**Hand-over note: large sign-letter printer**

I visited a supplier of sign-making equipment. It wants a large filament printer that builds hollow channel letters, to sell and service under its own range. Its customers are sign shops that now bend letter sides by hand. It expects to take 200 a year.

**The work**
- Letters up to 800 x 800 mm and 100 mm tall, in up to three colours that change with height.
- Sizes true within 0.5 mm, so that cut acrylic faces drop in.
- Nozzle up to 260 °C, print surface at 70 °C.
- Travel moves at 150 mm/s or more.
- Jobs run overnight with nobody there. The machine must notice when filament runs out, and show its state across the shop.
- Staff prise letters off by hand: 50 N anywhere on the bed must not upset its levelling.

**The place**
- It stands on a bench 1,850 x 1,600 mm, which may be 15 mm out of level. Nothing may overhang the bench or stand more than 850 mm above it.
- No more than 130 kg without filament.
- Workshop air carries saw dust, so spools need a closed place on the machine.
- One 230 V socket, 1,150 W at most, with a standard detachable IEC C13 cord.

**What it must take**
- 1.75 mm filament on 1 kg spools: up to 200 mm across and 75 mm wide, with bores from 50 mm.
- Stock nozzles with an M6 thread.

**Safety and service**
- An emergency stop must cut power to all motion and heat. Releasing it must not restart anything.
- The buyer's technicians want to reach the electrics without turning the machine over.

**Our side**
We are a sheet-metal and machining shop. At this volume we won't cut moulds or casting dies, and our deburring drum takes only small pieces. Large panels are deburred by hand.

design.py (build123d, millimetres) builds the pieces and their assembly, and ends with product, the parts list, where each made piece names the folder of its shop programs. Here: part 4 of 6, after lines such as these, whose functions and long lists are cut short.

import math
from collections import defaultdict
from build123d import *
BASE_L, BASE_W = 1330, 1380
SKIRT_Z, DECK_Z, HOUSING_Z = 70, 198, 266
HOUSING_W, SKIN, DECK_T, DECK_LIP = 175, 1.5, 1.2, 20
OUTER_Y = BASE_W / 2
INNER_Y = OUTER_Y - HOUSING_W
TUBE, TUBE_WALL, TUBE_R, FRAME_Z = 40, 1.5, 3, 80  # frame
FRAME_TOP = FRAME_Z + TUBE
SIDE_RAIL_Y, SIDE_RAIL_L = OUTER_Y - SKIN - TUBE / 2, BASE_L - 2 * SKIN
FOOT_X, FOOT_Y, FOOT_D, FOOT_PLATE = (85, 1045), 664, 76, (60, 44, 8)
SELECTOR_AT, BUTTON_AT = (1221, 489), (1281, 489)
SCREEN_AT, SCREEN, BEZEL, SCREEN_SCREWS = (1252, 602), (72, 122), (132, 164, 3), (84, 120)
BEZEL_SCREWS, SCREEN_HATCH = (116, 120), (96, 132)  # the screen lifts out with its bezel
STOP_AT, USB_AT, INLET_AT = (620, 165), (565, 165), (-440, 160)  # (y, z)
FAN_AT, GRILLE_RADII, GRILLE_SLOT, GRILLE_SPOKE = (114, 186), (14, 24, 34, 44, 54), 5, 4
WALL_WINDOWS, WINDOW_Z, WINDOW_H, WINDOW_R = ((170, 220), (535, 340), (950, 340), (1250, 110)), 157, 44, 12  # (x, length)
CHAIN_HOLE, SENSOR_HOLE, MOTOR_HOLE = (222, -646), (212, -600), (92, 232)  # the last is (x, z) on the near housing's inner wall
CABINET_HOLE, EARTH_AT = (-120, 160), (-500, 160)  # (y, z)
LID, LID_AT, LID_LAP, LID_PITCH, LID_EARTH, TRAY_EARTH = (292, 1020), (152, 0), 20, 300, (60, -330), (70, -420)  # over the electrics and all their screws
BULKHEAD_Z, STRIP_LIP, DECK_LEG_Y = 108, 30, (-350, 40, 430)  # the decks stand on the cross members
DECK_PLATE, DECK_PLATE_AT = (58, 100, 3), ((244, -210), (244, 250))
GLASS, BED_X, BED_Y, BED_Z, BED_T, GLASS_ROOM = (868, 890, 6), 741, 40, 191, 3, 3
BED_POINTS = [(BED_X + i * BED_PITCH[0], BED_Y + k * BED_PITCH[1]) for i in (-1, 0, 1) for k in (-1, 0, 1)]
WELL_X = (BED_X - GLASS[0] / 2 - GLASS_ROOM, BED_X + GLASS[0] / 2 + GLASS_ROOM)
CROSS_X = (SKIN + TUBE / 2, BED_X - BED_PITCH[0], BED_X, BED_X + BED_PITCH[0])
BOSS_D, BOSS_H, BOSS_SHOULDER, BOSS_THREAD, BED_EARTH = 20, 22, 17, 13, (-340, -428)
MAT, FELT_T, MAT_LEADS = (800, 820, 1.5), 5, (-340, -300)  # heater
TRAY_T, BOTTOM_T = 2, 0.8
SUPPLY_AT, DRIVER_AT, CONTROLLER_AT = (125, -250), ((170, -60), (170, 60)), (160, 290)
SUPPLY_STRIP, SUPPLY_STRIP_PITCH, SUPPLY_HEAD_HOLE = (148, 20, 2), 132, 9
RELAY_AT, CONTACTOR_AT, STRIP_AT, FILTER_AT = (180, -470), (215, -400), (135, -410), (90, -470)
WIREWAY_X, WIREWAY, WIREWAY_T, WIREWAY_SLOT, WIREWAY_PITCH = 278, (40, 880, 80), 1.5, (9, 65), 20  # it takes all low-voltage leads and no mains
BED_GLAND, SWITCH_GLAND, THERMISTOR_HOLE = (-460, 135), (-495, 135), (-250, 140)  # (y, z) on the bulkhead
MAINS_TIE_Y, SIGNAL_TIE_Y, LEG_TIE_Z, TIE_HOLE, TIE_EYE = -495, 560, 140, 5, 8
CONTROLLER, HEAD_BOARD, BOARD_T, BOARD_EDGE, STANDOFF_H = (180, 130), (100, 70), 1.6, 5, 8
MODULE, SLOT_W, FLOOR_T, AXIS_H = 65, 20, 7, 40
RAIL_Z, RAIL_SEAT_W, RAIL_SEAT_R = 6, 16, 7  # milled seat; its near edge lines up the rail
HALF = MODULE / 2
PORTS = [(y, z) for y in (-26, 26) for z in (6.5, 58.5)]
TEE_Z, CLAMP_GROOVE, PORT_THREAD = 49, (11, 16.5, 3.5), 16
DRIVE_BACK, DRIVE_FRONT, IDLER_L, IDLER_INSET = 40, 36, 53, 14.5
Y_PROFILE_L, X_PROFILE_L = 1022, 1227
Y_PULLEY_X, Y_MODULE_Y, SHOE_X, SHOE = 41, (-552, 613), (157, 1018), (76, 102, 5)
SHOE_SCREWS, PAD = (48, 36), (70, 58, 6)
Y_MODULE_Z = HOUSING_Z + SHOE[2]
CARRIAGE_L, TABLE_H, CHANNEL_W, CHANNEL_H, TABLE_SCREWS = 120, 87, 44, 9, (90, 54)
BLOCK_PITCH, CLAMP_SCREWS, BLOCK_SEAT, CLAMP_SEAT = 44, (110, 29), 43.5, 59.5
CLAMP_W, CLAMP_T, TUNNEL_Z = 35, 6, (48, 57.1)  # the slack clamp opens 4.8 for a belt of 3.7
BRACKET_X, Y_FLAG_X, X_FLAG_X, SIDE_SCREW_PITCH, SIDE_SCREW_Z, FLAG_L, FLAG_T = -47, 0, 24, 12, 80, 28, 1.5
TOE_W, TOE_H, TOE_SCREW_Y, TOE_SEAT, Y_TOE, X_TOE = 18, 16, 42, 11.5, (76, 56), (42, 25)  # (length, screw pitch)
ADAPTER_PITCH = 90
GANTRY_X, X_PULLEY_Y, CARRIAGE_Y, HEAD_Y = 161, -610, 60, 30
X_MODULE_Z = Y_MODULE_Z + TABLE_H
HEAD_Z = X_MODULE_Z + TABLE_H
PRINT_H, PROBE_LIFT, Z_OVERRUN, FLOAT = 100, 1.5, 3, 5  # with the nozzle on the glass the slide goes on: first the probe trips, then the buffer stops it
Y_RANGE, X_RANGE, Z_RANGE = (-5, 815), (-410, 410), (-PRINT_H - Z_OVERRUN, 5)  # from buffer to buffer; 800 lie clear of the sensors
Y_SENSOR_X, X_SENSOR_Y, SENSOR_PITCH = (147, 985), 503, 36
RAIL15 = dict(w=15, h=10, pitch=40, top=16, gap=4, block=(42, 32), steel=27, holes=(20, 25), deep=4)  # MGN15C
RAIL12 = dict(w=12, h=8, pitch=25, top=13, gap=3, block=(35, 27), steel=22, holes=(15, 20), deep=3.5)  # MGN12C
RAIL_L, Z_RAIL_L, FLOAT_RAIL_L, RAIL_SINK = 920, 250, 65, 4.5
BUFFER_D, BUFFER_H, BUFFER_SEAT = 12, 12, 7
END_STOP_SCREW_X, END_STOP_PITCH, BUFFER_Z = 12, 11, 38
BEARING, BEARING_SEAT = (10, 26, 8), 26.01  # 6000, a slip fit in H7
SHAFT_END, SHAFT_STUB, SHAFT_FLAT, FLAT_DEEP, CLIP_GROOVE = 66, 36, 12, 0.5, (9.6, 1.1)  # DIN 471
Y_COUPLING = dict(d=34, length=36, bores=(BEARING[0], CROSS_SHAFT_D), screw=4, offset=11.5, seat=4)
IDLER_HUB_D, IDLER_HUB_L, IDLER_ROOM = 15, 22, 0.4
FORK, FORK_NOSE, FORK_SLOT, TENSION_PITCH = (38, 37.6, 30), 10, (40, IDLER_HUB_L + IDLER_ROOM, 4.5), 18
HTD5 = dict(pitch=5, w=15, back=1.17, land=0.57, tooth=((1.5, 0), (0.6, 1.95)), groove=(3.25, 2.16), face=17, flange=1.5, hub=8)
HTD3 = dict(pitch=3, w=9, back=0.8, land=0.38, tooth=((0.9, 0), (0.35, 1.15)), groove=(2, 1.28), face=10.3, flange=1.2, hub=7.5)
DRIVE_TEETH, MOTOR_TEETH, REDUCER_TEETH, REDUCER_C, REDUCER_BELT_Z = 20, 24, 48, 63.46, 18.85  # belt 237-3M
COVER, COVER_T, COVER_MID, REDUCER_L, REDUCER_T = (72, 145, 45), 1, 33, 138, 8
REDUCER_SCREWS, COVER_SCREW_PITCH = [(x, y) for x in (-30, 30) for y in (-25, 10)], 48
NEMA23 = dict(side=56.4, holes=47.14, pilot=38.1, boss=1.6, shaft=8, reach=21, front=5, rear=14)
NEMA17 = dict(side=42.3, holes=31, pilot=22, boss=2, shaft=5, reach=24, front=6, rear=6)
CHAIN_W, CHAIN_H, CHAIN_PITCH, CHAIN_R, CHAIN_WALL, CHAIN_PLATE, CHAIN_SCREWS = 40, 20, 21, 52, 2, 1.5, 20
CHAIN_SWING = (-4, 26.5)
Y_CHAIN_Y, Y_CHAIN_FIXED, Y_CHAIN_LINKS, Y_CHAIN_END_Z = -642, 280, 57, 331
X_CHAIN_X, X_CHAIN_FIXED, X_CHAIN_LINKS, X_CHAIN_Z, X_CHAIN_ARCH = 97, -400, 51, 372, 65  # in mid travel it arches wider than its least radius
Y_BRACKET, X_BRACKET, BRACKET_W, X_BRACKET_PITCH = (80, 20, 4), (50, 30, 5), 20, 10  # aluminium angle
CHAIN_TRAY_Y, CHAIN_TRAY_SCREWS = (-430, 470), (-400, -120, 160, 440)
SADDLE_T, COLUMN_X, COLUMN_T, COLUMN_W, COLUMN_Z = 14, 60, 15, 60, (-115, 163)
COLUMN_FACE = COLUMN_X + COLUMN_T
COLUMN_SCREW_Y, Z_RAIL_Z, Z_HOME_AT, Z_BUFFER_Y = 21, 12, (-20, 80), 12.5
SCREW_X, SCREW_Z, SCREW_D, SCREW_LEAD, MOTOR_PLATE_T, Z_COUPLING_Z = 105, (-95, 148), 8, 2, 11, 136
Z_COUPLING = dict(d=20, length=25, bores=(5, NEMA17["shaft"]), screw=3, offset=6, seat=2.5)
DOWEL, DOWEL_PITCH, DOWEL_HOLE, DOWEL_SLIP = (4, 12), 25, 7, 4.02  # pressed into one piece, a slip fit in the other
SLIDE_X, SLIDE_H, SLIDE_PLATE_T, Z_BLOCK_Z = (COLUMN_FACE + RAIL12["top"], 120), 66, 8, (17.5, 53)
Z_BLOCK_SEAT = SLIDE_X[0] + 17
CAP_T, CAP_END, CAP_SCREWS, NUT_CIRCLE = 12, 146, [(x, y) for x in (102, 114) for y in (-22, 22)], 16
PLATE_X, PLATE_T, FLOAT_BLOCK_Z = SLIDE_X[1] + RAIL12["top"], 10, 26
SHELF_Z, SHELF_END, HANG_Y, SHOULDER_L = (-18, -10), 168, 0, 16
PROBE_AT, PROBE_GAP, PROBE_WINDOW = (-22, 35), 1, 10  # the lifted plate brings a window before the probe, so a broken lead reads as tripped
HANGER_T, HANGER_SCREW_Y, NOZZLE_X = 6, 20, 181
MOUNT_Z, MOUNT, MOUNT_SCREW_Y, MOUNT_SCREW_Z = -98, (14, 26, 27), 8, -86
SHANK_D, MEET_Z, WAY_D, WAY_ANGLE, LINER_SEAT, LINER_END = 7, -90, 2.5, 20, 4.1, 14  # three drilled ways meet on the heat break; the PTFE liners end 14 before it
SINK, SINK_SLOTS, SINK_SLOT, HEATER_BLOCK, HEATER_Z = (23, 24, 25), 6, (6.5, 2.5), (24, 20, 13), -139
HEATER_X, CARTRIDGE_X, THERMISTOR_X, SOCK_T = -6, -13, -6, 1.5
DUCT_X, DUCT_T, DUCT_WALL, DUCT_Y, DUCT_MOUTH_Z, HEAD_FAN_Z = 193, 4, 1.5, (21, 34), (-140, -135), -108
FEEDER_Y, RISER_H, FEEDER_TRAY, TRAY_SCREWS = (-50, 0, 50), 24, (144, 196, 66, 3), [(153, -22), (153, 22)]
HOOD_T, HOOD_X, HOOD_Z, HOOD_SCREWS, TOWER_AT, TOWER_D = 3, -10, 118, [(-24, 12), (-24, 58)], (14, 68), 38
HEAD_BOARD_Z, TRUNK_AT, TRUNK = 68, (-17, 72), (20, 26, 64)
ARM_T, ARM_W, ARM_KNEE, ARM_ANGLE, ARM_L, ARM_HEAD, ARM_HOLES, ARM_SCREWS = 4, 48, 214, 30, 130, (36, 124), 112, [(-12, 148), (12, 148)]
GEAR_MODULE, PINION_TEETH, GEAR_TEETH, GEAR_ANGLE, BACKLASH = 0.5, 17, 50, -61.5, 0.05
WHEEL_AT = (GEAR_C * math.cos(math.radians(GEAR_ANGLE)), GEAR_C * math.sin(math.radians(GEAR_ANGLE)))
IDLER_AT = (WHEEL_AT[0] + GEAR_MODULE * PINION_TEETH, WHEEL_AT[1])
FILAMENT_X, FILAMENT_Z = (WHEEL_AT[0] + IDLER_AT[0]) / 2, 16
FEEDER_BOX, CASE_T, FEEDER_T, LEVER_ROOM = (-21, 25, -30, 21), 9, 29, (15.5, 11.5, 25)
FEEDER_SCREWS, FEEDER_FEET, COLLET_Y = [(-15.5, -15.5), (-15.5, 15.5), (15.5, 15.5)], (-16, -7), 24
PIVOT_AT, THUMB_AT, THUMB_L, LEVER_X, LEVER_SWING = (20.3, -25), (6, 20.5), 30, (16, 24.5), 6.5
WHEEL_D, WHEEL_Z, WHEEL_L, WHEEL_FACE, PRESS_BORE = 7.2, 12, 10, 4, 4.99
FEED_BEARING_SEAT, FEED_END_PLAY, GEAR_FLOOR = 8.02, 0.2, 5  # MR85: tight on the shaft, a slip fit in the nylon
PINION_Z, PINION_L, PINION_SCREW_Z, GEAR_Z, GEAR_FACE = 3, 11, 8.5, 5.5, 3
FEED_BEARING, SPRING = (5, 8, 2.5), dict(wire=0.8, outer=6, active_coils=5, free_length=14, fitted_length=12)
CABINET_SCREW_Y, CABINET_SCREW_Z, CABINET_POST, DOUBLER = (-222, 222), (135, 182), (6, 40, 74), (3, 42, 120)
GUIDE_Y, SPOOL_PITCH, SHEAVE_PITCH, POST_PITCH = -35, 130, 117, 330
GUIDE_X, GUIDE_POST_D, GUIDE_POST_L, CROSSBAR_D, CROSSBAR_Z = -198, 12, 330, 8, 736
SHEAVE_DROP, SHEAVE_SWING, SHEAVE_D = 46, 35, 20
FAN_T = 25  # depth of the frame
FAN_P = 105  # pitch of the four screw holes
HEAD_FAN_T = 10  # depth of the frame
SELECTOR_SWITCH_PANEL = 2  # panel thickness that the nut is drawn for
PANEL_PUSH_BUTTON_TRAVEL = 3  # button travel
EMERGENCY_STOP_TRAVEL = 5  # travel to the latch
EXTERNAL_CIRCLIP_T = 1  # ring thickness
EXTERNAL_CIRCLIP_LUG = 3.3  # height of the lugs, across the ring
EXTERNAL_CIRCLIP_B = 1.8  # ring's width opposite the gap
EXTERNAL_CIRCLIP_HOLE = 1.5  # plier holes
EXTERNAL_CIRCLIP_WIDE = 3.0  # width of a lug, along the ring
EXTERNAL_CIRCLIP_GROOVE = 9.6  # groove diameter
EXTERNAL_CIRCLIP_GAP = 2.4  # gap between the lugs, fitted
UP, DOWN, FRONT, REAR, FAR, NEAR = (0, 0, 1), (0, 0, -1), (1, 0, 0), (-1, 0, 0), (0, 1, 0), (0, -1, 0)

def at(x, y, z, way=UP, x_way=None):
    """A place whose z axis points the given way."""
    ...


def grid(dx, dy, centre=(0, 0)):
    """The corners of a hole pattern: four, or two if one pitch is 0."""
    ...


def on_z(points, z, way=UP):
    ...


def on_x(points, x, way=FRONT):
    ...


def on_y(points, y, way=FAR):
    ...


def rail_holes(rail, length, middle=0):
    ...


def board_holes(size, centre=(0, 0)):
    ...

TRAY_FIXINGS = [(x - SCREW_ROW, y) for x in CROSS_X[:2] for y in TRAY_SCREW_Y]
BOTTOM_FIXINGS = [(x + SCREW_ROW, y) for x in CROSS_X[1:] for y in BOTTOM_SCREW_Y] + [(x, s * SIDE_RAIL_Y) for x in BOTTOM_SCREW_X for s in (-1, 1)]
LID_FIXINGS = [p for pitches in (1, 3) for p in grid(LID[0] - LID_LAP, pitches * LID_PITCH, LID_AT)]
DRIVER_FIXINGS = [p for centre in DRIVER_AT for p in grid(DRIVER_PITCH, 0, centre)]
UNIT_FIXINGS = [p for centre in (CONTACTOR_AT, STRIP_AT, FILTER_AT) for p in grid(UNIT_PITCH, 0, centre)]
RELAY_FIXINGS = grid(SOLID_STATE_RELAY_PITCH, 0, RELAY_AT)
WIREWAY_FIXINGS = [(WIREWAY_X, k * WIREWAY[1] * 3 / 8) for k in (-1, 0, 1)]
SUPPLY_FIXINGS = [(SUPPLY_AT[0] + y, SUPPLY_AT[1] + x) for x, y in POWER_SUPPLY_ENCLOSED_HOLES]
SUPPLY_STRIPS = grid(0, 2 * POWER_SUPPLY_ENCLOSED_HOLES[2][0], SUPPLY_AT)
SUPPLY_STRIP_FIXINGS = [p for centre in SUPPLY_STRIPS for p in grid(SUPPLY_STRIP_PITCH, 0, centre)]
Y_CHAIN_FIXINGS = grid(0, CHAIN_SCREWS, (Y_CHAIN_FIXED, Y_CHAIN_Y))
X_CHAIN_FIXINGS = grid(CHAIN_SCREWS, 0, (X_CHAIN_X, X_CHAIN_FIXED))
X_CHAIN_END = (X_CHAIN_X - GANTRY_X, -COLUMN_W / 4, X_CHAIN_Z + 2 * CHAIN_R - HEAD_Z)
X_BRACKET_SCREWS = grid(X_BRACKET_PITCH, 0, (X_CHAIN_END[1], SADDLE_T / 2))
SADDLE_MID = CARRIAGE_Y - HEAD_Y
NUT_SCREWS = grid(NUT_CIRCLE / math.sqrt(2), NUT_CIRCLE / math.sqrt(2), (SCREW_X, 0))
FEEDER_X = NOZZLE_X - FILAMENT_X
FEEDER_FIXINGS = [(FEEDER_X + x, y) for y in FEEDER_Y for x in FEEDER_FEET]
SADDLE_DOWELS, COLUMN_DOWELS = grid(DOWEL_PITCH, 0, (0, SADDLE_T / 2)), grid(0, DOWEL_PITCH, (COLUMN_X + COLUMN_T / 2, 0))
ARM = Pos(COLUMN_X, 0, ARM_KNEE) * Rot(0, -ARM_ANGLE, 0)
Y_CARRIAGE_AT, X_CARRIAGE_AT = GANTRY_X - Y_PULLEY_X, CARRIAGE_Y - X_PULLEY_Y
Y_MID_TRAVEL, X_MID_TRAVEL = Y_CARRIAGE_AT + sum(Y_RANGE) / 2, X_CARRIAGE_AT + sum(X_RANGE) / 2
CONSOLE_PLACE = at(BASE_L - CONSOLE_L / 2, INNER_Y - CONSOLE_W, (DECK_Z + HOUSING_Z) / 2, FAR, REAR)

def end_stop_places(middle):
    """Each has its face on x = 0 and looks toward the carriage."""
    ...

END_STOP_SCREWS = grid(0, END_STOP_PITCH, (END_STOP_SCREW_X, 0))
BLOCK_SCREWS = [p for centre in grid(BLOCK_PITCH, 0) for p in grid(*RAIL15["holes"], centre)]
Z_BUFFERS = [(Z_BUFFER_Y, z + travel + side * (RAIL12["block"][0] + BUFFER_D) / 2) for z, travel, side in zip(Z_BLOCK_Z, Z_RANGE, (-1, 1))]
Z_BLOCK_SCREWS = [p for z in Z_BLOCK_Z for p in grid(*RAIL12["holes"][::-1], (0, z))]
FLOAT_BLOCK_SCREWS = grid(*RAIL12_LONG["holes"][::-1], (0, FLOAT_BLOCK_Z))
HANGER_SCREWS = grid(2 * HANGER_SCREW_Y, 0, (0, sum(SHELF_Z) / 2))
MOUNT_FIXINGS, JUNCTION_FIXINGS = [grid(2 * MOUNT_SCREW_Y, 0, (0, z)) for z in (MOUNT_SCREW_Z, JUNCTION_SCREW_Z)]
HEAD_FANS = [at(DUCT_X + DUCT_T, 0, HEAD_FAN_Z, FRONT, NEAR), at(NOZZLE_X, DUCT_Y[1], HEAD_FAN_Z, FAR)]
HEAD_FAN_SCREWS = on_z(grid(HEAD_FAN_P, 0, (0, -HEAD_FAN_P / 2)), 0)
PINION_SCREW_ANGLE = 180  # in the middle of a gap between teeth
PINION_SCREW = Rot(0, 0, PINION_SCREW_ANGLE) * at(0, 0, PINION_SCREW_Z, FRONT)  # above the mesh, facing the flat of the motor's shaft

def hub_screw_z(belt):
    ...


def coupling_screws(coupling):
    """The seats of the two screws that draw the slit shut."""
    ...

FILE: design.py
def make_external_circlip_ring():
    inner = EXTERNAL_CIRCLIP_GROOVE / 2  # it sits on the groove's floor
    across = EXTERNAL_CIRCLIP_GAP / 2 + EXTERNAL_CIRCLIP_WIDE / 2  # from the middle to a plier hole
    with BuildPart() as ring:
        with BuildSketch() as flat:
            with Locations((0, 0.2 * EXTERNAL_CIRCLIP_B)):
                Circle(inner + 0.8 * EXTERNAL_CIRCLIP_B)  # off centre: the ring thins towards its lugs
            with Locations((-across, -0.6 * inner), (across, -0.6 * inner)):
                Rectangle(EXTERNAL_CIRCLIP_WIDE, inner + EXTERNAL_CIRCLIP_LUG, align=(Align.CENTER, Align.MAX))
            Circle(inner + EXTERNAL_CIRCLIP_LUG, mode=Mode.INTERSECT)
            Circle(inner, mode=Mode.SUBTRACT)
            Rectangle(EXTERNAL_CIRCLIP_GAP, inner + 2 * EXTERNAL_CIRCLIP_LUG, align=(Align.CENTER, Align.MAX), mode=Mode.SUBTRACT)
            fillet(flat.vertices(), 0.15 * EXTERNAL_CIRCLIP_B)
            down = math.sqrt((inner + EXTERNAL_CIRCLIP_LUG - EXTERNAL_CIRCLIP_HOLE) ** 2 - across**2)
            with Locations((-across, -down), (across, -down)):
                Circle(EXTERNAL_CIRCLIP_HOLE / 2, mode=Mode.SUBTRACT)  # for the pliers
        extrude(amount=EXTERNAL_CIRCLIP_T)
    return ring.part


# ---------------------------------------------------------------- places, joins and order of assembly

# Set screws, tensioner screws and all screws on moving links go in with medium threadlocker, except in the heater block.
PLACES, BODIES, JOINS = defaultdict(list), defaultdict(list), []
JOINTS, STOPS, COUPLES, DRIVES, SPRINGS, LOOPS = [], [], [], [], [], []


def facing(place):
    return [round(v, 6) for v in place.z_axis.direction]


def spot(place):
    return [round(v, 3) for v in place.position]


def join(how, copies, *others):
    JOINS.extend([copy, other, how] for copy in ([copies] if isinstance(copies, str) else copies) for other in others)


class Stage:
    """A sub-assembly with its own frame: it notes each copy's place, its body and its step in the order."""

    def __init__(self, name, frame=Location(), body="base", steps=None):
        self.name, self.frame, self.body, self.steps = name, frame, body, [] if steps is None else steps

    def inside(self, place=Location(), body=None):
        return Stage(self.name, self.frame * place, body or self.body, self.steps)

    def aside(self, name, place=Location(), body=None):
        return Stage(name, self.frame * place, body or self.body)

    def copy(self, piece, place, body=None):
        PLACES[piece].append(self.frame * place)
        BODIES[body or self.body].append(name := f"{piece}-{len(PLACES[piece])}")
        return name

    def step(self, copies, place, way, travel):
        self.steps.append({"put": copies, "from": facing(self.frame * (at(0, 0, 0, way) if way else place)), "travel": travel})
        return copies

    def many(self, piece, places, way=None, travel=40, body=None):
        """Each comes from the way given, or else along its own z axis."""
        return self.step([self.copy(piece, place, body) for place in places], places[0], way, travel)

    def one(self, piece, place=Location(), way=None, travel=40, body=None):
        return self.many(piece, [place], way, travel, body)[0]

    def unit(self, pieces, place, way=None, travel=40, moving=None):
        """The parts of a bought unit; the last may belong to another body."""
        return self.step([self.copy(piece, place, moving if piece == pieces[-1] else None) for piece in pieces], place, way, travel)

    def thread(self, piece, place):
        self.steps.append({"put": [name := self.copy(piece, place)], "in_place": "threaded"})
        return name

    def by_way_of(self, *path):
        """The last step's moves, from its place outward."""
        self.steps[-1] = {"put": self.steps[-1]["put"], "path": list(path)}

    def take(self, group, way=UP, travel=40):
        self.steps.append({"group": group.name, "steps": group.steps})
        self.step(["@" + group.name], None, way, travel)

    def joint(self, name, kind, place, moves=None, **more):
        JOINTS.append({"name": name, "type": kind, "on": self.body, "moves": moves or name, "at": spot(self.frame * place), "axis": facing(self.frame * place), **more})


def stops(joint, ends, *pairs):
    STOPS.extend({"joint": joint, "at": end, "between": list(pair)} for end, pair in zip(ends, pairs))


def fit_earth_stud(stage, place, t, head="Button", path=()):
    """The place lies on the sheet's outside and points through it; the coat is masked under the lug."""
    stage.one(f"{head} screw M4x8", place * Rot(180, 0, 0))
    for piece, z in (("Earth lug", t), ("Nut M4", t + 0.8)):
        stage.one(piece, place * Pos(0, 0, z), travel=15)
        if path:
            stage.by_way_of(*path)


def build_base(base):
    """The weldment is powder-coated whole before the grommets, fan and switches go in."""
    mid = FRAME_Z + TUBE / 2
    rails = [base.one("Side rail", Pos(BASE_L / 2, -SIDE_RAIL_Y, mid) * Rot(180, 0, 0), UP)]
    members = base.many("Cross member", [Pos(x, 0, mid) for x in CROSS_X], UP, 60)
    rails.append(base.one("Side rail", Pos(BASE_L / 2, SIDE_RAIL_Y, mid), FAR))
    join("weld", members, *rails)  # MIG; the skins are stitch-welded from inside
    for side, rail in zip((-1, 1), rails):
        join("weld", base.many("Foot plate", [Pos(x, side * FOOT_Y, FRAME_Z) for x in FOOT_X], DOWN), rail)
    for k, member in enumerate(members[1:]):
        join("weld", base.many("Bed boss", on_z(BED_POINTS[3 * k:3 * k + 3], FRAME_TOP)), member)
    join("weld", posts := base.many("Cabinet post", [Pos(SKIN, y, FRAME_TOP) for y in CABINET_SCREW_Y]), members[0])
    shells = []
    for side, piece, end, rail, y in zip((-1, 1), ("Near housing", "Far housing"), ("Housing end", "Stop panel"), rails, Y_MODULE_Y):
        box = base.aside(piece.lower())
        shells.append(shell := box.one(piece))
        join("press", box.many("Clinch nut M4", on_z(Y_CHAIN_FIXINGS if side < 0 else grid(*BEZEL_SCREWS, SCREEN_AT), HOUSING_Z - SKIN, DOWN), travel=210), shell)
        join("weld", box.many("Module pad", [Pos(x, y, HOUSING_Z - SKIN) for x in SHOE_X], DOWN, 210), shell)
        join("weld", box.one("Housing end", Pos(0, side * (OUTER_Y - HOUSING_W / 2), 0), REAR), shell)
        join("weld", box.one(end, Pos(BASE_L - SKIN, side * (OUTER_Y - HOUSING_W / 2), 0), FRONT), shell)
        base.take(box, UP, 220)
        join("weld", rail, shell)
    deck = base.aside("rear deck")
    rear = deck.one("Rear deck")
    join("press", deck.many("Clinch nut M4", on_z(LID_FIXINGS, DECK_Z - SKIN, DOWN)), rear)
    base.take(deck, UP, 220)
    join("weld", [rear, front := base.one("Front deck", travel=220)], *shells)
    join("weld", rear, *members[:2], *posts)
    join("weld", front, members[3])
    join("weld", base.one("Near strip", travel=120), shells[0], rear, front, *members[1:])
    join("weld", base.one("Far strip", travel=120), shells[1], rear, front)
    join("weld", base.one("Console", CONSOLE_PLACE, UP, 90), shells[1], front)

    join("snap", [base.one("Large grommet", Pos(*CHAIN_HOLE, HOUSING_Z)), base.one("Grommet", Pos(*SENSOR_HOLE, HOUSING_Z)), base.one("Grommet", at(MOTOR_HOLE[0], -INNER_Y, MOTOR_HOLE[1], FAR))], shells[0])
    join("snap", [base.one("Grommet", at(0, *CABINET_HOLE, REAR)), base.one("Grommet", at(WELL_X[0], *THERMISTOR_HOLE, FRONT))], rear)
    from_below = [70, 0, 0], [0, 0, -120]
    base.many("Mains gland", on_x([BED_GLAND, SWITCH_GLAND], WELL_X[0]))
    base.by_way_of(*from_below)
    base.many("Mains gland nut", on_x([BED_GLAND, SWITCH_GLAND], WELL_X[0] - SKIN, REAR))
    for piece, window, side in (("Edge guard", 0, -1), ("Edge guard", 0, 1), ("Short edge guard", 3, 1)):
        join("snap", base.one(piece, at(WALL_WINDOWS[window][0], side * INNER_Y, WINDOW_Z, (0, -side, 0)), travel=8), shells[side > 0])
    for y, first in ((MAINS_TIE_Y, 2), (SIGNAL_TIE_Y, 1)):
        for x, member in zip(CROSS_X[first:], members[first:]):
            join("snap", base.one("Cable tie", Pos(x, y, FRAME_TOP), travel=15), member)
    join("snap", base.many("Cable tie", on_x([(y, LEG_TIE_Z) for y in DECK_LEG_Y], WELL_X[1] + DECK_T), travel=15), front)
    join("glue", base.one("Bed seal", Pos(BED_X, BED_Y, DECK_Z), travel=120), rear, front)
    fixings = grid(FAN_P, FAN_P, FAN_AT)
    base.unit(["Fan frame", "Fan leads", "Fan rotor"], at(FAN_AT[0], SKIN - OUTER_Y, FAN_AT[1], FAR, DOWN))
    base.by_way_of([0, 50, 0], [0, 0, -200])
    base.many("Button screw M4x30", on_y(fixings, -OUTER_Y, NEAR))
    base.many("Nut M4", on_y(fixings, SKIN + FAN_T - OUTER_Y), travel=20)
    join("snap", base.unit(["Mains inlet", "Mains rocker"], at(0, *INLET_AT, REAR, NEAR), travel=50)[0], rear)
    fit_earth_stud(base, at(0, *EARTH_AT, FRONT), SKIN, path=from_below)
    screen = base.aside("screen", Pos(*SCREEN_AT, HOUSING_Z))
    screen.one("Bezel")
    screen.unit(["Screen board", "Screen"], Location(), DOWN)
    screen.many("Button screw M3x8", on_z(grid(*SCREEN_SCREWS), BEZEL[2]))
    base.take(screen)
    base.many("Button screw M4x8", on_z(grid(*BEZEL_SCREWS, SCREEN_AT), HOUSING_Z + BEZEL[2]))
    for name, place, parts, kind, travel in (
        ("Power switch", Pos(*SELECTOR_AT, HOUSING_Z) * Rot(0, 0, 90), ("head", "handle", "contacts"), "hinge", 90),
        ("Start button", Pos(*BUTTON_AT, HOUSING_Z), ("body", "cap"), "slide", PANEL_PUSH_BUTTON_TRAVEL),
        ("Stop button", at(BASE_L, *STOP_AT, FRONT), ("body", "head", "contacts"), "slide", EMERGENCY_STOP_TRAVEL),
    ):
        switch = base.inside(place)
        pair = switch.unit([f"{name} {part}" for part in parts[:2]], Location(), travel=60, moving=name.lower())
        switch.joint(name.lower(), kind, at(0, 0, 0, DOWN), range=[0, travel], holds_by=pair)
        switch.one(f"{name} nut", Pos(0, 0, SELECTOR_SWITCH_PANEL - SKIN), DOWN, 50)
        for part in parts[2:]:
            switch.one(f"{name} {part}", Location(), DOWN, 50)
    base.one("USB socket", at(BASE_L, *USB_AT, FRONT))
    base.one("USB socket nut", at(BASE_L - SKIN, *USB_AT, REAR))


def build_feet(base):
    for n, (x, y) in enumerate([(x, side * FOOT_Y) for side in (-1, 1) for x in FOOT_X], 1):
        foot = base.aside(f"foot {n}", Pos(x, y, 0))
        foot.unit(["Foot", "Foot pad"], Location())
        foot.one("Nut M12", Pos(0, 0, FRAME_Z - FOOT_PLATE[2] - 10.8), UP, 50)
        base.take(foot, DOWN, 50)


def build_bed(base):
    """Nine screws draw the plate down on springs. It is levelled from above, against a gauge on the head, and the glass is then laid on."""
    base.many("Bed spring", on_z(BED_POINTS, FRAME_TOP + BOSS_SHOULDER), travel=80)
    base.many("Spring guide", on_z(BED_POINTS, BED_Z, DOWN), UP, 80)
    bed = base.aside("bed", Pos(BED_X, BED_Y, BED_Z))
    plate = bed.one("Bed plate")
    fit_earth_stud(bed, at(*BED_EARTH, BED_T, DOWN, REAR), BED_T, "Countersunk")
    join("glue", mat := bed.one("Heater mat", way=DOWN), plate)
    join("glue", bed.one("Bed insulation", Pos(0, 0, -MAT[2]), DOWN), mat)
    base.take(bed, UP, 120)
    base.many("Countersunk screw M4x60", on_z(BED_POINTS, BED_Z + BED_T - 0.2), travel=70)
    join("rests", base.one("Glass", Pos(BED_X, BED_Y, BED_Z + BED_T), travel=120), plate)


def build_tray(base):
    tray = base.aside("electrics", Pos(0, 0, FRAME_Z))
    sheet = tray.one("Electrical tray")
    join("press", tray.many("Clinch nut M4", on_z(DRIVER_FIXINGS + UNIT_FIXINGS + RELAY_FIXINGS + WIREWAY_FIXINGS + SUPPLY_STRIP_FIXINGS, -TRAY_T, DOWN)), sheet)
    join("press", tray.many("Standoff", on_z(board_holes(CONTROLLER, CONTROLLER_AT), -TRAY_T), DOWN), sheet)
    fit_earth_stud(tray, at(*TRAY_EARTH, -TRAY_T, UP, FAR), TRAY_T)
    supply = tray.aside("supply")
    supply.unit(["Power supply", "Terminal cover"], Pos(*SUPPLY_AT, SUPPLY_STRIP[2]) * Rot(0, 0, -90))
    supply.many("Supply strip", [Pos(*centre) for centre in SUPPLY_STRIPS], DOWN)
    supply.many("Button screw M4x5", on_z(SUPPLY_FIXINGS, 0, DOWN))
    tray.take(supply)
    tray.many("Cap screw M4x8", on_z(SUPPLY_STRIP_FIXINGS, SUPPLY_STRIP[2]), travel=70)
    tray.many("Stepper driver", on_z(DRIVER_AT, 0))
    for piece, centre in (("Contactor", CONTACTOR_AT), ("Terminal strip", STRIP_AT), ("Line filter", FILTER_AT)):
        tray.one(piece, Pos(*centre))
    relay = tray.unit(["Bed relay base", "Bed relay body", "Bed relay terminals", "Bed relay lamp"], Pos(*RELAY_AT))
    tray.many("Cap screw M4x8", on_z(DRIVER_FIXINGS + UNIT_FIXINGS + RELAY_FIXINGS, 3), travel=70)
    join("clamp", tray.one("Bed relay cover", Pos(*RELAY_AT) * Rot(0, 0, 90)), relay[1])
    tray.one("Wiring duct", Pos(WIREWAY_X, 0))
    tray.many("Button screw M4x8", on_z(WIREWAY_FIXINGS, WIREWAY_T), travel=90)
    tray.one("Wiring duct cover", Pos(WIREWAY_X, 0))
    tray.one("Controller board", Pos(*CONTROLLER_AT, STANDOFF_H - TRAY_T))
    tray.many("Button screw M3x6", on_z(board_holes(CONTROLLER, CONTROLLER_AT), STANDOFF_H - TRAY_T + BOARD_T))
    base.take(tray, DOWN, 100)
    base.many("Tapping screw 4.2", on_z(TRAY_FIXINGS, FRAME_Z - TRAY_T, DOWN))
    base.many("Bottom cover", [Pos(0, 0, FRAME_Z - BOTTOM_T / 2) * Rot(turn, 0, 0) for turn in (0, 180)], DOWN, 15)
    base.many("Tapping screw 4.2", on_z(BOTTOM_FIXINGS, FRAME_Z - BOTTOM_T, DOWN))
    lid = base.aside("deck lid", Pos(0, 0, DECK_Z))
    sheet = lid.one("Deck lid")
    join("glue", lid.many("Deck plate", on_z(DECK_PLATE_AT, DECK_T)), sheet)
    fit_earth_stud(lid, at(*LID_EARTH, DECK_T, DOWN), DECK_T)
    base.take(lid)
    base.by_way_of([0, 0, 20], [500, 0, 0], [0, 0, 300])
    base.many("Button screw M4x8", on_z(LID_FIXINGS, DECK_Z + DECK_T))


SHAFT_PLACE = Pos(0, 0, AXIS_H) * Rot(90, 0, 0)
MM_PER_DEGREE = DRIVE_TEETH * HTD5["pitch"] / 360


def fit_pulley(stage, piece, place, belt, flat, screw, length, way, body):
    pulley = stage.one(piece, place, way, 60, body)
    stage.one(f"Set screw M{screw}x{length}", place * at(flat + length, 0, hub_screw_z(belt), FRONT), travel=15, body=body)
    return pulley


def build_reducer(module, axis, shaft):
    side = module.inside(SHAFT_PLACE * Pos(0, 0, HALF))
    side.one("Reducer plate", travel=60)
    side.many("Cap screw M4x16", on_z(REDUCER_SCREWS[::2], REDUCER_T))  # left slack until the belt is on
    motor, rotor = side.aside(f"{axis} motor", Pos(0, REDUCER_C, 0)), f"{axis} rotor"
    parts = motor.unit(["Axis motor caps", "Axis motor stator", "Axis motor rotor"], Location(), moving=rotor)
    motor.joint(rotor, "hinge", Location())
    small = fit_pulley(motor, "Motor pulley", Pos(0, 0, REDUCER_BELT_Z), HTD3, 3.5, 4, 6, UP, rotor)
    side.take(motor, DOWN, 40)
    side.many("Cap screw M5x12", on_z(grid(NEMA23["holes"], NEMA23["holes"], (0, REDUCER_C)), -NEMA23["front"], DOWN), travel=90)
    large = fit_pulley(side, "Reducer pulley", at(0, 0, REDUCER_BELT_Z, DOWN), HTD3, 4.5, 5, 10, UP, shaft)
    belt = side.thread("Reducer belt", Pos(0, 0, REDUCER_BELT_Z) * Rot(0, 0, 90))
    side.many("Cap screw M4x16", on_z(REDUCER_SCREWS[1::2], REDUCER_T))
    side.one("Reducer cover", Pos(0, COVER_MID, COVER[2]) * Rot(0, 180, 0), UP, 60)
    side.many("Button screw M3x6", on_y(grid(COVER_SCREW_PITCH, 0, (0, REDUCER_T / 2)), COVER_MID + COVER[1] / 2))
    COUPLES.append({"follows": rotor, "drive": shaft, "between": [small, large], "belt": belt})
    # 1.9 N m, halved for running, through 2:1 onto a pulley of 15.9 radius
    DRIVES.append({"joint": f"{axis} axis", "by": parts[1:], "rated": 110, "peak": 220, "speed": 200})


def build_module(module, axis, length, carriage_at, middle, travel, load, shaft_piece):
    shaft, idler, end = f"{axis} shaft", f"{module.name} idler", DRIVE_FRONT + length
    module.one(f"{axis} profile")
    module.one("Module rail", Pos(middle, 0, RAIL_Z), travel=70)
    module.many("Cap screw M3x10", [Pos(x, 0, RAIL_Z + RAIL15["h"] - RAIL_SINK) for x in rail_holes(RAIL15, RAIL_L, middle)], travel=70)
    slider = module.aside(f"{module.name} carriage", Pos(carriage_at, 0, 0), load)
    carriage = slider.one("Carriage")
    slider.many("Module block", on_z(grid(BLOCK_PITCH, 0), RAIL_Z), DOWN)
    slider.many("Cap screw M3x25", on_z(BLOCK_SCREWS, BLOCK_SEAT), travel=80)
    clamp = slider.one("Belt clamp", Pos(0, 0, TUNNEL_Z[1]), REAR, 130)  # it lies open on the tunnel's floor until the belt is in
    module.take(slider, FRONT, end - carriage_at + CARRIAGE_L)
    buffers = []
    for n, (place, way) in enumerate(zip(end_stop_places(middle), (REAR, FRONT)), 1):
        stop = module.aside(f"{module.name} stop {n}", place)
        stop.one("End stop")
        buffers.append(stop.one("Buffer", at(0, 0, BUFFER_Z, FRONT)))
        stop.one("Button screw M3x10", at(BUFFER_SEAT, 0, BUFFER_Z, FRONT))
        module.take(stop, way, 200)
        module.inside(place).many("Countersunk screw M4x10", on_z(END_STOP_SCREWS, 0.2, DOWN))
    stops(f"{axis} axis", travel, *[(carriage, buffer) for buffer in buffers])

    head = module.aside(f"{module.name} drive end")
    head.one("Drive block")
    spindle = head.inside(SHAFT_PLACE)
    pulley = spindle.one("Drive pulley", way=FRONT, travel=70, body=shaft)
    core = spindle.aside(f"{module.name} drive shaft")
    steel = core.one(shaft_piece, body=shaft)
    rings = [core.unit(["Bearing outer ring", "Bearing inner ring"], at(0, 0, HALF - BEARING[2]), travel=50, moving=shaft)]
    spindle.take(core, UP, 110)
    rings.append(spindle.unit(["Bearing outer ring", "Bearing inner ring"], at(0, 0, BEARING[2] - HALF, DOWN), travel=50, moving=shaft))
    join("press", [inner for outer, inner in rings], steel)  # each is pushed by its inner ring onto the k5 shaft; drawn at its nominal size
    join("snap", [spindle.one("Circlip", at(0, 0, s * (HALF + 0.05), (0, 0, s)), body=shaft) for s in (-1, 1)], steel)
    spindle.one("Set screw M4x6", at(10.5, 0, hub_screw_z(HTD5), FRONT), body=shaft)
    module.take(head, REAR, 40)
    module.many("Cap screw M5x80", on_x(PORTS, 6 - DRIVE_BACK, REAR), travel=90)

    tail = module.aside(f"{module.name} idler end", Pos(end, 0, 0))
    tail.one("Idler block")
    fork = tail.aside(f"{module.name} fork", Pos(IDLER_INSET, 0, AXIS_H))
    yoke = fork.one("Idler fork")
    hub, wheel = fork.step([fork.copy("Idler hub", at(0, IDLER_HUB_L / 2, 0, NEAR)), fork.copy("Idler pulley", at(0, 0, 0, NEAR), idler)], None, REAR, 40)
    join("press", fork.one("Idler axle", at(0, -18, 0, FAR), travel=45), yoke, hub)
    fork.joint(idler, "hinge", at(0, 0, 0, NEAR))
    tail.take(fork, REAR, 60)
    tail.many("Cap screw M4x16", on_x(grid(0, TENSION_PITCH, (0, AXIS_H)), IDLER_L))
    module.take(tail, FRONT, 40)
    module.many("Cap screw M5x60", on_x(PORTS, end + IDLER_L - 6), travel=70)
    belt = module.thread(f"{axis} belt", SHAFT_PLACE)
    module.many("Button screw M3x10", on_z(grid(*CLAMP_SCREWS, (carriage_at, 0)), CLAMP_SEAT), body=load)
    COUPLES.append({"follows": shaft, "drive": f"{axis} axis", "ratio": -1 / MM_PER_DEGREE, "between": [pulley, clamp], "belt": belt})
    if not any(joint["name"] == shaft for joint in JOINTS):
        module.joint(shaft, "hinge", SHAFT_PLACE)
        build_reducer(module, axis, shaft)
    COUPLES.append({"follows": idler, "drive": shaft, "between": [wheel, pulley], "belt": belt})
    return steel


def fit_sensor(module, x, side):
    fixings = grid(SENSOR_PITCH, 0, (x, TEE_Z))
    module.one("Limit sensor", at(x, side * HALF, TEE_Z, (0, side, 0), (-side, 0, 0)))
    module.many("Button screw M3x6", on_y(fixings, side * (HALF + 2), (0, side, 0)))


def fit_slot_nuts(module, fixings, side):
    """They slide in while the profile's ends are open."""
    for place in on_y(fixings, side * (HALF - 1.5), (0, -side, 0)):
        module.one("Square nut M3", place, REAR, place.position.X)
        module.steps.insert(1, module.steps.pop())


def fit_flag(slider, x, side):
    slider.one("Sensor flag", Pos(x, 0, 0) * Rot(0, 0, 90 - 90 * side), (0, side, 0))
    slider.many("Button screw M3x6", on_y(grid(SIDE_SCREW_PITCH, 0, (x, SIDE_SCREW_Z)), side * (HALF + FLAG_T), (0, side, 0)))


def fit_toe_clamps(module, piece, size, x):
    for turn, way in ((0, FAR), (180, NEAR)):
        module.one(piece, Pos(x, 0, 0) * Rot(0, 0, turn), way, 30)
    module.many("Cap screw M5x20", on_z(grid(size[1], 2 * TOE_SCREW_Y, (x, 0)), TOE_SEAT), travel=24)


def build_axes(base):
    base.joint("Y axis", "slide", at(GANTRY_X, Y_MODULE_Y[0], Y_MODULE_Z + RAIL_Z + 8, FRONT), "gantry", range=list(Y_RANGE))
    shafts = []
    for y, name, shaft in zip(Y_MODULE_Y, ("near Y", "far Y"), ("Through shaft", "Pulley shaft")):
        base.many("Module shoe", [Pos(x, y, HOUSING_Z) for x in SHOE_X])
        base.many("Countersunk screw M5x12", on_z([p for x in SHOE_X for p in grid(*SHOE_SCREWS, (x, y))], Y_MODULE_Z - 0.2))
        module = base.aside(name, Pos(Y_PULLEY_X, y, Y_MODULE_Z))
        shafts.append(build_module(module, "Y", Y_PROFILE_L, Y_CARRIAGE_AT, Y_MID_TRAVEL, Y_RANGE, "gantry", shaft))
        slider = module.inside(Pos(Y_CARRIAGE_AT, 0, 0), "gantry")
        slider.one("Gantry adapter", Pos(0, 0, TABLE_H))
        slider.many("Cap screw M5x12", on_z(grid(ADAPTER_PITCH, 0), TABLE_H - 5.5))
        base.take(module, UP if y < 0 else FAR, 60)
        fitted = base.inside(module.frame)
        for x in SHOE_X:
            fit_toe_clamps(fitted, "Y toe clamp", Y_TOE, x - Y_PULLEY_X)
        ends = [at(Y_PULLEY_X, Y_MODULE_Y[0] + SHAFT_END + 0.5, Y_MODULE_Z + AXIS_H, FAR, REAR), at(Y_PULLEY_X, Y_MODULE_Y[1] - SHAFT_END - 0.5, Y_MODULE_Z + AXIS_H, NEAR)]
        if y < 0:
            for x in Y_SENSOR_X:
                fit_slot_nuts(module, grid(SENSOR_PITCH, 0, (x - Y_PULLEY_X, TEE_Z)), -1)
                fit_sensor(fitted, x - Y_PULLEY_X, -1)
            fit_flag(fitted.inside(Pos(Y_CARRIAGE_AT, 0, 0), "gantry"), Y_FLAG_X, -1)
            near = base.one("Y coupling", ends[0], FAR, body="Y shaft")
            cross = base.one("Cross shaft", at(Y_PULLEY_X, sum(Y_MODULE_Y) / 2, Y_MODULE_Z + AXIS_H, FAR), body="Y shaft")
            far = base.one("Y coupling", ends[1], FAR, body="Y shaft")
    for coupling, shaft in zip((near, far), shafts):
        join("clamp", coupling, shaft, cross)

    module = base.aside("X", Pos(GANTRY_X, X_PULLEY_Y, X_MODULE_Z) * Rot(0, 0, 90), "gantry")
    module.joint("X axis", "slide", at(X_CARRIAGE_AT, 0, RAIL_Z + 8, FRONT), "X carriage", range=list(X_RANGE))
    build_module(module, "X", X_PROFILE_L, X_CARRIAGE_AT, X_MID_TRAVEL, X_RANGE, "X carriage", "Pulley shaft")
    fixings = [(y - X_PULLEY_Y, TEE_Z) for y in CHAIN_TRAY_SCREWS]
    fit_slot_nuts(module, fixings + grid(SENSOR_PITCH, 0, (X_SENSOR_Y - X_PULLEY_Y, TEE_Z)), 1)
    fit_sensor(module, X_SENSOR_Y - X_PULLEY_Y, 1)
    fit_flag(module.inside(Pos(X_CARRIAGE_AT, 0, 0), "X carriage"), X_FLAG_X, 1)
    base.take(module, UP, 120)
    fitted, gantry = base.inside(module.frame, "gantry"), base.inside(body="gantry")
    for y in Y_MODULE_Y:
        fit_toe_clamps(fitted, "X toe clamp", X_TOE, y - X_PULLEY_Y)
    base.many("Cap screw M4x12", [end * seat for end in ends for seat in coupling_screws(Y_COUPLING)], body="Y shaft")  # tightened with the bridge held square
    tray = gantry.aside("chain tray")
    sheet = tray.one("Chain tray")
    join("press", tray.many("Clinch nut M4", on_z(X_CHAIN_FIXINGS, X_CHAIN_Z - SKIN, DOWN)), sheet)
    gantry.take(tray, REAR, 60)
    fitted.many("Button screw M3x5", on_y(fixings, HALF + SKIN))


def build_feeder(feeder, n):
    feed, rotor, lever, idler = [f"{name} {n}" for name in ("feed", "feed rotor", "feed lever", "feed idler")]
    stator = [feeder.copy(piece, Rot(0, 0, 90)) for piece in ("Feed motor caps", "Feed motor stator")]
    parts = feeder.step([*stator, feeder.copy("Feed motor rotor", Rot(0, 0, GEAR_ANGLE + PINION_SCREW_ANGLE), rotor)], None, UP, 40)
    seat = Pos(0, 0, PINION_Z) * Rot(0, 0, GEAR_ANGLE)
    pinion = feeder.one("Pinion", seat, body=rotor)
    feeder.one("Set screw M3x3", seat * PINION_SCREW * Pos(0, 0, NEMA17["shaft"] / 2 - FLAT_DEEP + 3), body=rotor)
    case = feeder.one("Feeder case")
    spindle = feeder.aside(f"feed shaft {n}", Pos(*WHEEL_AT), feed)
    shaft = spindle.one("Feed shaft", Pos(0, 0, 3))
    gear = spindle.one("Feed gear", Pos(0, 0, GEAR_Z) * Rot(0, 0, GEAR_ANGLE + 180 + 180 / GEAR_TEETH), DOWN)
    wheel = spindle.one("Feed wheel", Pos(0, 0, WHEEL_Z))
    rings = [spindle.inside(body=feeder.body).unit(["Feed bearing outer ring", "Feed bearing inner ring"], Pos(0, 0, z), way, moving=feed)
             for z, way in ((GEAR_FLOOR - FEED_BEARING[2], DOWN), (LEVER_ROOM[2], UP))]
    join("press", [gear, wheel, *[inner for outer, inner in rings]], shaft)  # on the bench press, with the shaft's other end on the anvil; each bearing is pushed by its inner ring
    feeder.take(spindle, UP, 40)
    front = feeder.aside(f"feeder body {n}")
    body = front.one("Feeder body")
    inserts = [front.one("Insert M3", at(LEVER_ROOM[0], *THUMB_AT, FRONT)), *front.many("Insert M3", on_y([(x, FILAMENT_Z) for x in FEEDER_FEET], FEEDER_BOX[2], NEAR))]
    join("press", [*inserts, front.one("Collet", at(FILAMENT_X, COLLET_Y, FILAMENT_Z, FAR))], body)  # the inserts are knurled and melted in, the collet is barbed
    feeder.take(front, UP, 40)
    feeder.many("Cap screw M3x30", on_z(FEEDER_SCREWS, FEEDER_T - 2.5))
    arm = feeder.aside(f"feeder lever {n}", body=lever)
    rocker = arm.one("Feeder lever")
    roller = arm.aside(f"feeder idler {n}", Pos(*IDLER_AT, WHEEL_Z), idler)
    second = roller.one("Feed wheel")
    join("press", roller.one("Idler bush", Pos(0, 0, 0.5)), second)
    arm.take(roller, REAR, 20)
    join("press", arm.one("Idler pin", Pos(*IDLER_AT, CASE_T + 0.5)), rocker)  # captive between the gear and the body
    feeder.take(arm, FRONT, 30)
    join("press", feeder.one("Pivot pin", Pos(*PIVOT_AT, 4.5)), case, body)
    knob = feeder.aside(f"thumbscrew {n}", at(LEVER_X[1], *THUMB_AT, FRONT))
    knob.one("Thumbscrew", Pos(0, 0, SPRING["fitted_length"]))
    spring = knob.one("Feeder spring", way=DOWN)
    feeder.take(knob, FRONT, 30)
    SPRINGS.append({"copy": spring, "from": [lever, spot(knob.frame)], "to": ["head", spot(knob.frame * Pos(0, 0, SPRING["fitted_length"]))]})
    feeder.joint(feed, "hinge", at(*WHEEL_AT, FILAMENT_Z, DOWN))
    feeder.joint(rotor, "hinge", at(0, 0, 0, DOWN))
    feeder.joint(lever, "hinge", at(*PIVOT_AT, FILAMENT_Z, DOWN), range=[0, LEVER_SWING])
    arm.joint(idler, "hinge", at(*IDLER_AT, FILAMENT_Z, DOWN))
    stops(lever, (0, LEVER_SWING), (rocker, body), (rocker, body))
    COUPLES.append({"follows": rotor, "drive": feed, "ratio": -GEAR_TEETH / PINION_TEETH, "between": [pinion, gear]})
    COUPLES.append({"follows": idler, "drive": feed, "ratio": -1, "between": [second, wheel]})
    DRIVES.append({"joint": feed, "by": parts[1:], "rated": 0.19, "peak": 0.38, "speed": 640})

def build_hot_end(hot):
    hot.one("Hot end mount")
    hot.one("Heat break", Pos(NOZZLE_X, 0, 0), DOWN)
    hot.one("Heat sink", Pos(NOZZLE_X, 0, MOUNT_Z), DOWN)  # on heat-conducting paste
    heater = hot.inside(Pos(NOZZLE_X, 0, HEATER_Z))
    heater_block = heater.one("Heater block", way=DOWN)
    heater.one("Nozzle", way=DOWN)
    heater.one("Heater cartridge", at(CARTRIDGE_X, 10, 8, NEAR))
    heater.one("Thermistor", at(THERMISTOR_X, 10, 8, NEAR))
    heater.many("Set screw M3x4", [at(CARTRIDGE_X, 0, 1, DOWN), at(THERMISTOR_X, 5, 2.5, DOWN)])
    hot.one("Set screw M4x6", at(NOZZLE_X, -SHANK_D / 2 - 6, (MOUNT_Z + MEET_Z) / 2, NEAR))  # block and sink are turned square, then locked
    hot.one("Set screw M4x6", at(NOZZLE_X - SHANK_D / 2 - 6, 0, MOUNT_Z - SINK[2] / 2, REAR))
    join("snap", heater.one("Heater sock", way=DOWN), heater_block)
    junction = hot.one("Junction")
    join("press", hot.many("Insert M3", on_x(JUNCTION_FIXINGS, NOZZLE_X - MOUNT[0] / 2, REAR)), junction)
    hot.one("Hanger", way=REAR)
    hot.many("Cap screw M3x12", on_x(MOUNT_FIXINGS + JUNCTION_FIXINGS, SHELF_END, REAR))
    hot.one("Fan duct", way=FRONT)
    hot.many("Cap screw M3x10", on_x(MOUNT_FIXINGS, DUCT_X))
    for fan in HEAD_FANS:
        hot.unit(["Head fan frame", "Head fan leads", "Head fan rotor"], fan)
        hot.many("Tapping screw 2.9", [fan * screw * Pos(0, 0, HEAD_FAN_T) for screw in HEAD_FAN_SCREWS])


FEEDER_Z = SHELF_Z[1] + FEEDER_TRAY[3]
FEEDER_PLACES = [Pos(FEEDER_X, y + FILAMENT_Z, FEEDER_Z - FEEDER_BOX[2] + RISER_H * (y == 0)) * Rot(90, 0, 0) for y in FEEDER_Y]
HEAD = Pos(GANTRY_X, HEAD_Y, HEAD_Z)
HEAD_BOARD_PLACE = at(HOOD_X + STANDOFF_H, SADDLE_MID + 6, HEAD_BOARD_Z, FRONT)


def build_head(base):
    upright = lambda x, z: at(x, 0, z, FRONT, UP)
    carriage = base.inside(HEAD, "X carriage")
    table = carriage.aside("saddle")
    saddle = table.one("Saddle")
    join("press", table.many("Dowel 4x12", on_x(SADDLE_DOWELS, COLUMN_X - DOWEL[1] / 2)), saddle)
    carriage.take(table)
    carriage.many("Cap screw M4x20", on_z(grid(*TABLE_SCREWS[::-1], (0, SADDLE_MID)), SADDLE_T - 4.5))
    post = carriage.aside("column")
    column = post.one("Z column")
    join("press", post.many("Dowel 4x12", on_z(COLUMN_DOWELS, COLUMN_Z[1] - DOWEL[1] / 2)), column)
    carriage.take(post, FRONT)
    carriage.many("Cap screw M6x20", on_x(grid(2 * COLUMN_SCREW_Y, 0, (0, SADDLE_T / 2)), COLUMN_FACE - 7))
    carriage.one("Z rail", upright(COLUMN_FACE, Z_RAIL_Z))
    carriage.many("Cap screw M3x10", on_x([(0, z) for z in rail_holes(RAIL12, Z_RAIL_L, Z_RAIL_Z)], COLUMN_FACE + RAIL12["h"] - RAIL_SINK))
    carriage.one("Barrel sensor", at(COLUMN_FACE + 12, *Z_HOME_AT, REAR), travel=50)
    carriage.one("Sensor nut", at(COLUMN_X, *Z_HOME_AT, REAR))

    slide = carriage.aside("Z slide", body="Z slide")
    slide.one("Nut block")
    slide.one("Barrel sensor", at(PLATE_X - PROBE_GAP, *PROBE_AT, REAR))
    slide.one("Sensor nut", at(SLIDE_X[1], *PROBE_AT, FRONT))
    slide.one("Slide plate", way=REAR)
    blocks = slide.many("Z block", [upright(COLUMN_FACE, z) for z in Z_BLOCK_Z], REAR)
    slide.many("Cap screw M3x20", on_x(Z_BLOCK_SCREWS, Z_BLOCK_SEAT))
    slide.one("Float rail", upright(SLIDE_X[1], FLOAT_RAIL_L / 2))
    slide.many("Cap screw M3x8", on_x([(0, z) for z in rail_holes(RAIL12, FLOAT_RAIL_L, FLOAT_RAIL_L / 2)], SLIDE_X[1] + RAIL12["h"] - RAIL_SINK))
    head = slide.aside("head plate", body="head")
    plate = head.one("Head plate")
    head.one("Float block", upright(SLIDE_X[1], FLOAT_BLOCK_Z), REAR)
    head.many("Cap screw M3x8", on_x(FLOAT_BLOCK_SCREWS, PLATE_X + 5))
    slide.take(head, UP, 90)
    cap, top = slide.one("Slide cap"), SLIDE_H + CAP_T
    slide.many("Cap screw M4x16", on_z(CAP_SCREWS, top - 4.5))
    hanger = slide.one("Shoulder screw", Pos(PLATE_X + PLATE_T / 2, HANG_Y, SLIDE_H - FLOAT + SHOULDER_L), body="head")
    carriage.take(slide, UP, 200)
    buffers = carriage.many("Buffer", on_x(Z_BUFFERS, COLUMN_FACE), FAR)
    for place, ahead in zip(on_x(Z_BUFFERS, COLUMN_FACE + BUFFER_SEAT), (130, 25)):
        carriage.one("Cap screw M3x12", place)
        carriage.by_way_of([ahead, 0, 0], [0, 0, 300])
    nut = carriage.one("Lead nut", Pos(SCREW_X, 0, top), travel=100, body="Z slide")
    carriage.many("Cap screw M3x10", on_z(NUT_SCREWS, top + 3.5), travel=100, body="Z slide")
    screw = carriage.one("Lead screw", Pos(SCREW_X, 0, 0), travel=200, body="Z screw")
    sleeve = Pos(SCREW_X, 0, Z_COUPLING_Z + Z_COUPLING["length"] / 2) * Rot(0, 0, -90)
    coupling = carriage.one("Z coupling", sleeve, body="Z screw")
    drive, flange = carriage.aside("Z motor"), COLUMN_Z[1] + MOTOR_PLATE_T
    drive.one("Z motor plate")
    parts = drive.unit(["Z motor caps", "Z motor stator", "Z motor rotor"], at(SCREW_X, 0, flange, DOWN, FAR), UP, moving="Z screw")
    drive.many("Cap screw M3x10", on_z(grid(NEMA17["holes"], NEMA17["holes"], (SCREW_X, 0)), COLUMN_Z[1] + 4.5, DOWN))
    carriage.take(drive, UP, 40)
    carriage.many("Cap screw M5x12", on_z(grid(0, 2 * COLUMN_SCREW_Y, (COLUMN_X + COLUMN_T / 2, 0)), flange - 6.5))
    carriage.many("Cap screw M3x8", [sleeve * seat for seat in coupling_screws(Z_COUPLING)], body="Z screw")
    join("clamp", coupling, screw, parts[2])
    carriage.joint("Z axis", "slide", Pos(COLUMN_FACE + 6, 0, SLIDE_H / 2), "Z slide", range=list(Z_RANGE))
    carriage.joint("Z screw", "hinge", Pos(SCREW_X, 0, flange))
    slide.joint("head float", "slide", Pos(SLIDE_X[1] + 6, 0, FLOAT_BLOCK_Z), "head", range=[0, FLOAT], holds_by="load")  # the glass lifts the nozzle to trip the probe
    stops("Z axis", Z_RANGE, *zip(blocks, buffers))
    stops("head float", (0, FLOAT), (hanger, cap), (plate, cap))
    COUPLES.append({"follows": "Z screw", "drive": "Z axis", "ratio": -360 / SCREW_LEAD, "between": [screw, nut], "unit": True})
    DRIVES.append({"joint": "Z axis", "by": parts[1:], "rated": 190, "peak": 380, "speed": 15})  # 0.42 N m, lead 2, 30 % efficient

    head = carriage.inside(body="head")
    head.one("Feeder tray", Pos(0, 0, SHELF_Z[1]), FRONT, 60)
    head.many("Cap screw M3x12", on_z(TRAY_SCREWS, SHELF_Z[0], DOWN))
    head.one("Feeder riser", Pos(FEEDER_X, 0, FEEDER_Z), FRONT, 60)
    for n, place in enumerate(FEEDER_PLACES, 1):
        build_feeder(feeder := head.aside(f"feeder {n}", place), n)
        head.take(feeder, FRONT, 70)
        head.many("Cap screw M3x40" if n == 2 else "Cap screw M3x8", on_z(FEEDER_FIXINGS[2 * n - 2:2 * n], SHELF_Z[n != 2], DOWN), travel=50)
    build_hot_end(hot := head.aside("hot end"))
    head.take(hot)
    head.by_way_of([0, 0, -10], [60, 0, 0])
    head.many("Cap screw M4x12", on_x(HANGER_SCREWS, SHELF_END + HANGER_T))

    arm = carriage.aside("guide arm")
    arm.one("Guide arm")
    for y in FEEDER_Y:
        arm.one("Tube fitting", ARM * at(ARM_HOLES, y, 0, DOWN))
    carriage.take(arm, UP, 100)
    carriage.many("Button screw M4x10", on_x(ARM_SCREWS, COLUMN_X - ARM_T, REAR))
    hood = carriage.aside("hood")
    sheet, fixings = hood.one("Hood"), board_holes(HEAD_BOARD, (SADDLE_MID + 6, HEAD_BOARD_Z))
    join("press", hood.many("Standoff", on_x(fixings, HOOD_X), REAR), sheet)
    hood.one("Trunk connector", at(HOOD_X, *TRUNK_AT, REAR))
    hood.many("Button screw M3x8", on_x(grid(0, 50, (TRUNK_AT[0] - 5, TRUNK_AT[1])), HOOD_X + HOOD_T))
    hood.unit(["Tower body", "Green lens", "Red lens"], Pos(*TOWER_AT, HOOD_Z))
    hood.one("Thin nut M12", at(*TOWER_AT, HOOD_Z - HOOD_T, DOWN), travel=20)
    hood.one("Head board", HEAD_BOARD_PLACE)
    hood.many("Button screw M3x6", on_x(fixings, HOOD_X + STANDOFF_H + BOARD_T))
    carriage.take(hood, REAR, 100)
    carriage.many("Button screw M4x10", on_z(HOOD_SCREWS, SADDLE_T + HOOD_T))


# Each chain: its frame at the first pin, its links, where its last pin lies, and the radius of its bend
CHAINS = {
    "Y": (at(Y_CHAIN_FIXED + CHAIN_PITCH / 2, Y_CHAIN_Y, HOUSING_Z + CHAIN_H / 2, NEAR), Y_CHAIN_LINKS, GANTRY_X + BRACKET_X - Y_CHAIN_FIXED, Y_CHAIN_END_Z - HOUSING_Z - CHAIN_H / 2, CHAIN_R),
    "X": (at(X_CHAIN_X, X_CHAIN_FIXED + CHAIN_PITCH / 2, X_CHAIN_Z + CHAIN_H / 2, FRONT), X_CHAIN_LINKS, HEAD_Y + X_CHAIN_END[1] - X_CHAIN_FIXED, 2 * CHAIN_R, X_CHAIN_ARCH),
}


def chain_headings(axis, travel=0):
    """Each link's angle: level, round the bend, and sagging back to the moving end."""
    _, links, reach, rise, radius = CHAINS[axis]
    level, sag, bend = links / 2, 0, 2 * math.degrees(math.asin(CHAIN_PITCH / 2 / radius))
    for _ in range(60):
        headings = [min(max(k - level, 0) * bend, 180 + sag * (links - k)) for k in range(links)]
        level += ((reach + travel) / CHAIN_PITCH - sum(math.cos(math.radians(a)) for a in headings)) / 2
        sag += math.degrees(sum(math.sin(math.radians(a)) for a in headings) - rise / CHAIN_PITCH) * 2 / (links - level) ** 2
    return headings


def chain_links(axis):
    frame, pin, places = CHAINS[axis][0], Pos(), []
    for angle in chain_headings(axis) + [180]:
        places.append(frame * pin * Rot(0, 0, angle))
        pin = Pos((pin * Rot(0, 0, angle) * Pos(CHAIN_PITCH, 0)).position)
    return places


def chain_bends(axis, travel):
    headings = [0, *chain_headings(axis, travel)]
    return [b - a for a, b in zip(headings, headings[1:])]


def chain_pose(axis, travel):
    bends = zip(chain_bends(axis, travel - 0.15)[:-8], chain_bends(axis, 0))
    return {f"{axis} link {k}": round(now - drawn, 3) for k, (now, drawn) in enumerate(bends, 1) if (axis, k) != ("X", 34)}


def fit_chain(fixed, axis, fixings, moving):
    *places, end = chain_links(axis)
    fixed.one("Chain end", CHAINS[axis][0] * Pos(-CHAIN_PITCH, 0), UP)
    fixed.many("Button screw M4x8", fixings)
    link = fixed
    for k, (place, bend) in enumerate(zip(places, chain_bends(axis, 0)), 1):
        link.joint(name := f"{axis} link {k}", "hinge", place, range=[round(limit - (bend if k > 1 else CHAIN_SWING[0]), 2) for limit in CHAIN_SWING], limp=True)
        link = fixed.inside(body=name)
        link.thread("Chain link", place)  # the chain comes snapped together and is laid in whole
    LOOPS.append({"between": [link.body, moving], "at": spot(end), "axis": facing(end)})


def build_chains(base):
    gantry, carriage, (x, y, z) = base.inside(body="gantry"), base.inside(HEAD, "X carriage"), X_CHAIN_END
    end, fixings = carriage.aside("X chain end"), grid(CHAIN_SCREWS, 0, (x, y))
    end.one("X chain bracket", at(-HALF, y, z, DOWN, NEAR), UP)
    end.one("Inner chain end", HEAD.inverse() * chain_links("X")[-1], UP)
    end.many("Button screw M4x8", on_z(fixings, z + CHAIN_WALL))
    carriage.take(end, REAR, 60)
    carriage.many("Cap screw M4x12", on_x(X_BRACKET_SCREWS, -HALF - X_BRACKET[2], REAR))
    fit_chain(gantry, "X", on_z(X_CHAIN_FIXINGS, X_CHAIN_Z + CHAIN_WALL), "X carriage")

    end, bracket = gantry.aside("Y chain end"), Pos(GANTRY_X + BRACKET_X, Y_MODULE_Y[0], Y_MODULE_Z)
    fixings, top = grid(0, CHAIN_SCREWS, (GANTRY_X + BRACKET_X, Y_CHAIN_Y)), Y_CHAIN_END_Z + CHAIN_H / 2
    end.one("Y chain bracket", bracket * at(0, -HALF, top - Y_MODULE_Z, UP, REAR))
    end.one("Chain end", chain_links("Y")[-1], DOWN)
    end.many("Button screw M4x10", on_z(fixings, top - CHAIN_WALL, DOWN))
    end.many("Nut M4", on_z(fixings, top + Y_BRACKET[2]))
    gantry.take(end, NEAR, 120)
    gantry.inside(bracket).many("Button screw M3x8", on_y(grid(SIDE_SCREW_PITCH, 0, (0, SIDE_SCREW_Z)), -HALF - Y_BRACKET[2], NEAR), travel=120)
    fit_chain(base, "Y", on_z(Y_CHAIN_FIXINGS, HOUSING_Z + CHAIN_WALL), "gantry")


SHEAVES = [Pos(GUIDE_X, GUIDE_Y + k * SHEAVE_PITCH, CROSSBAR_Z) * Rot(0, -SHEAVE_SWING, 0) for k in (-1, 0, 1)]
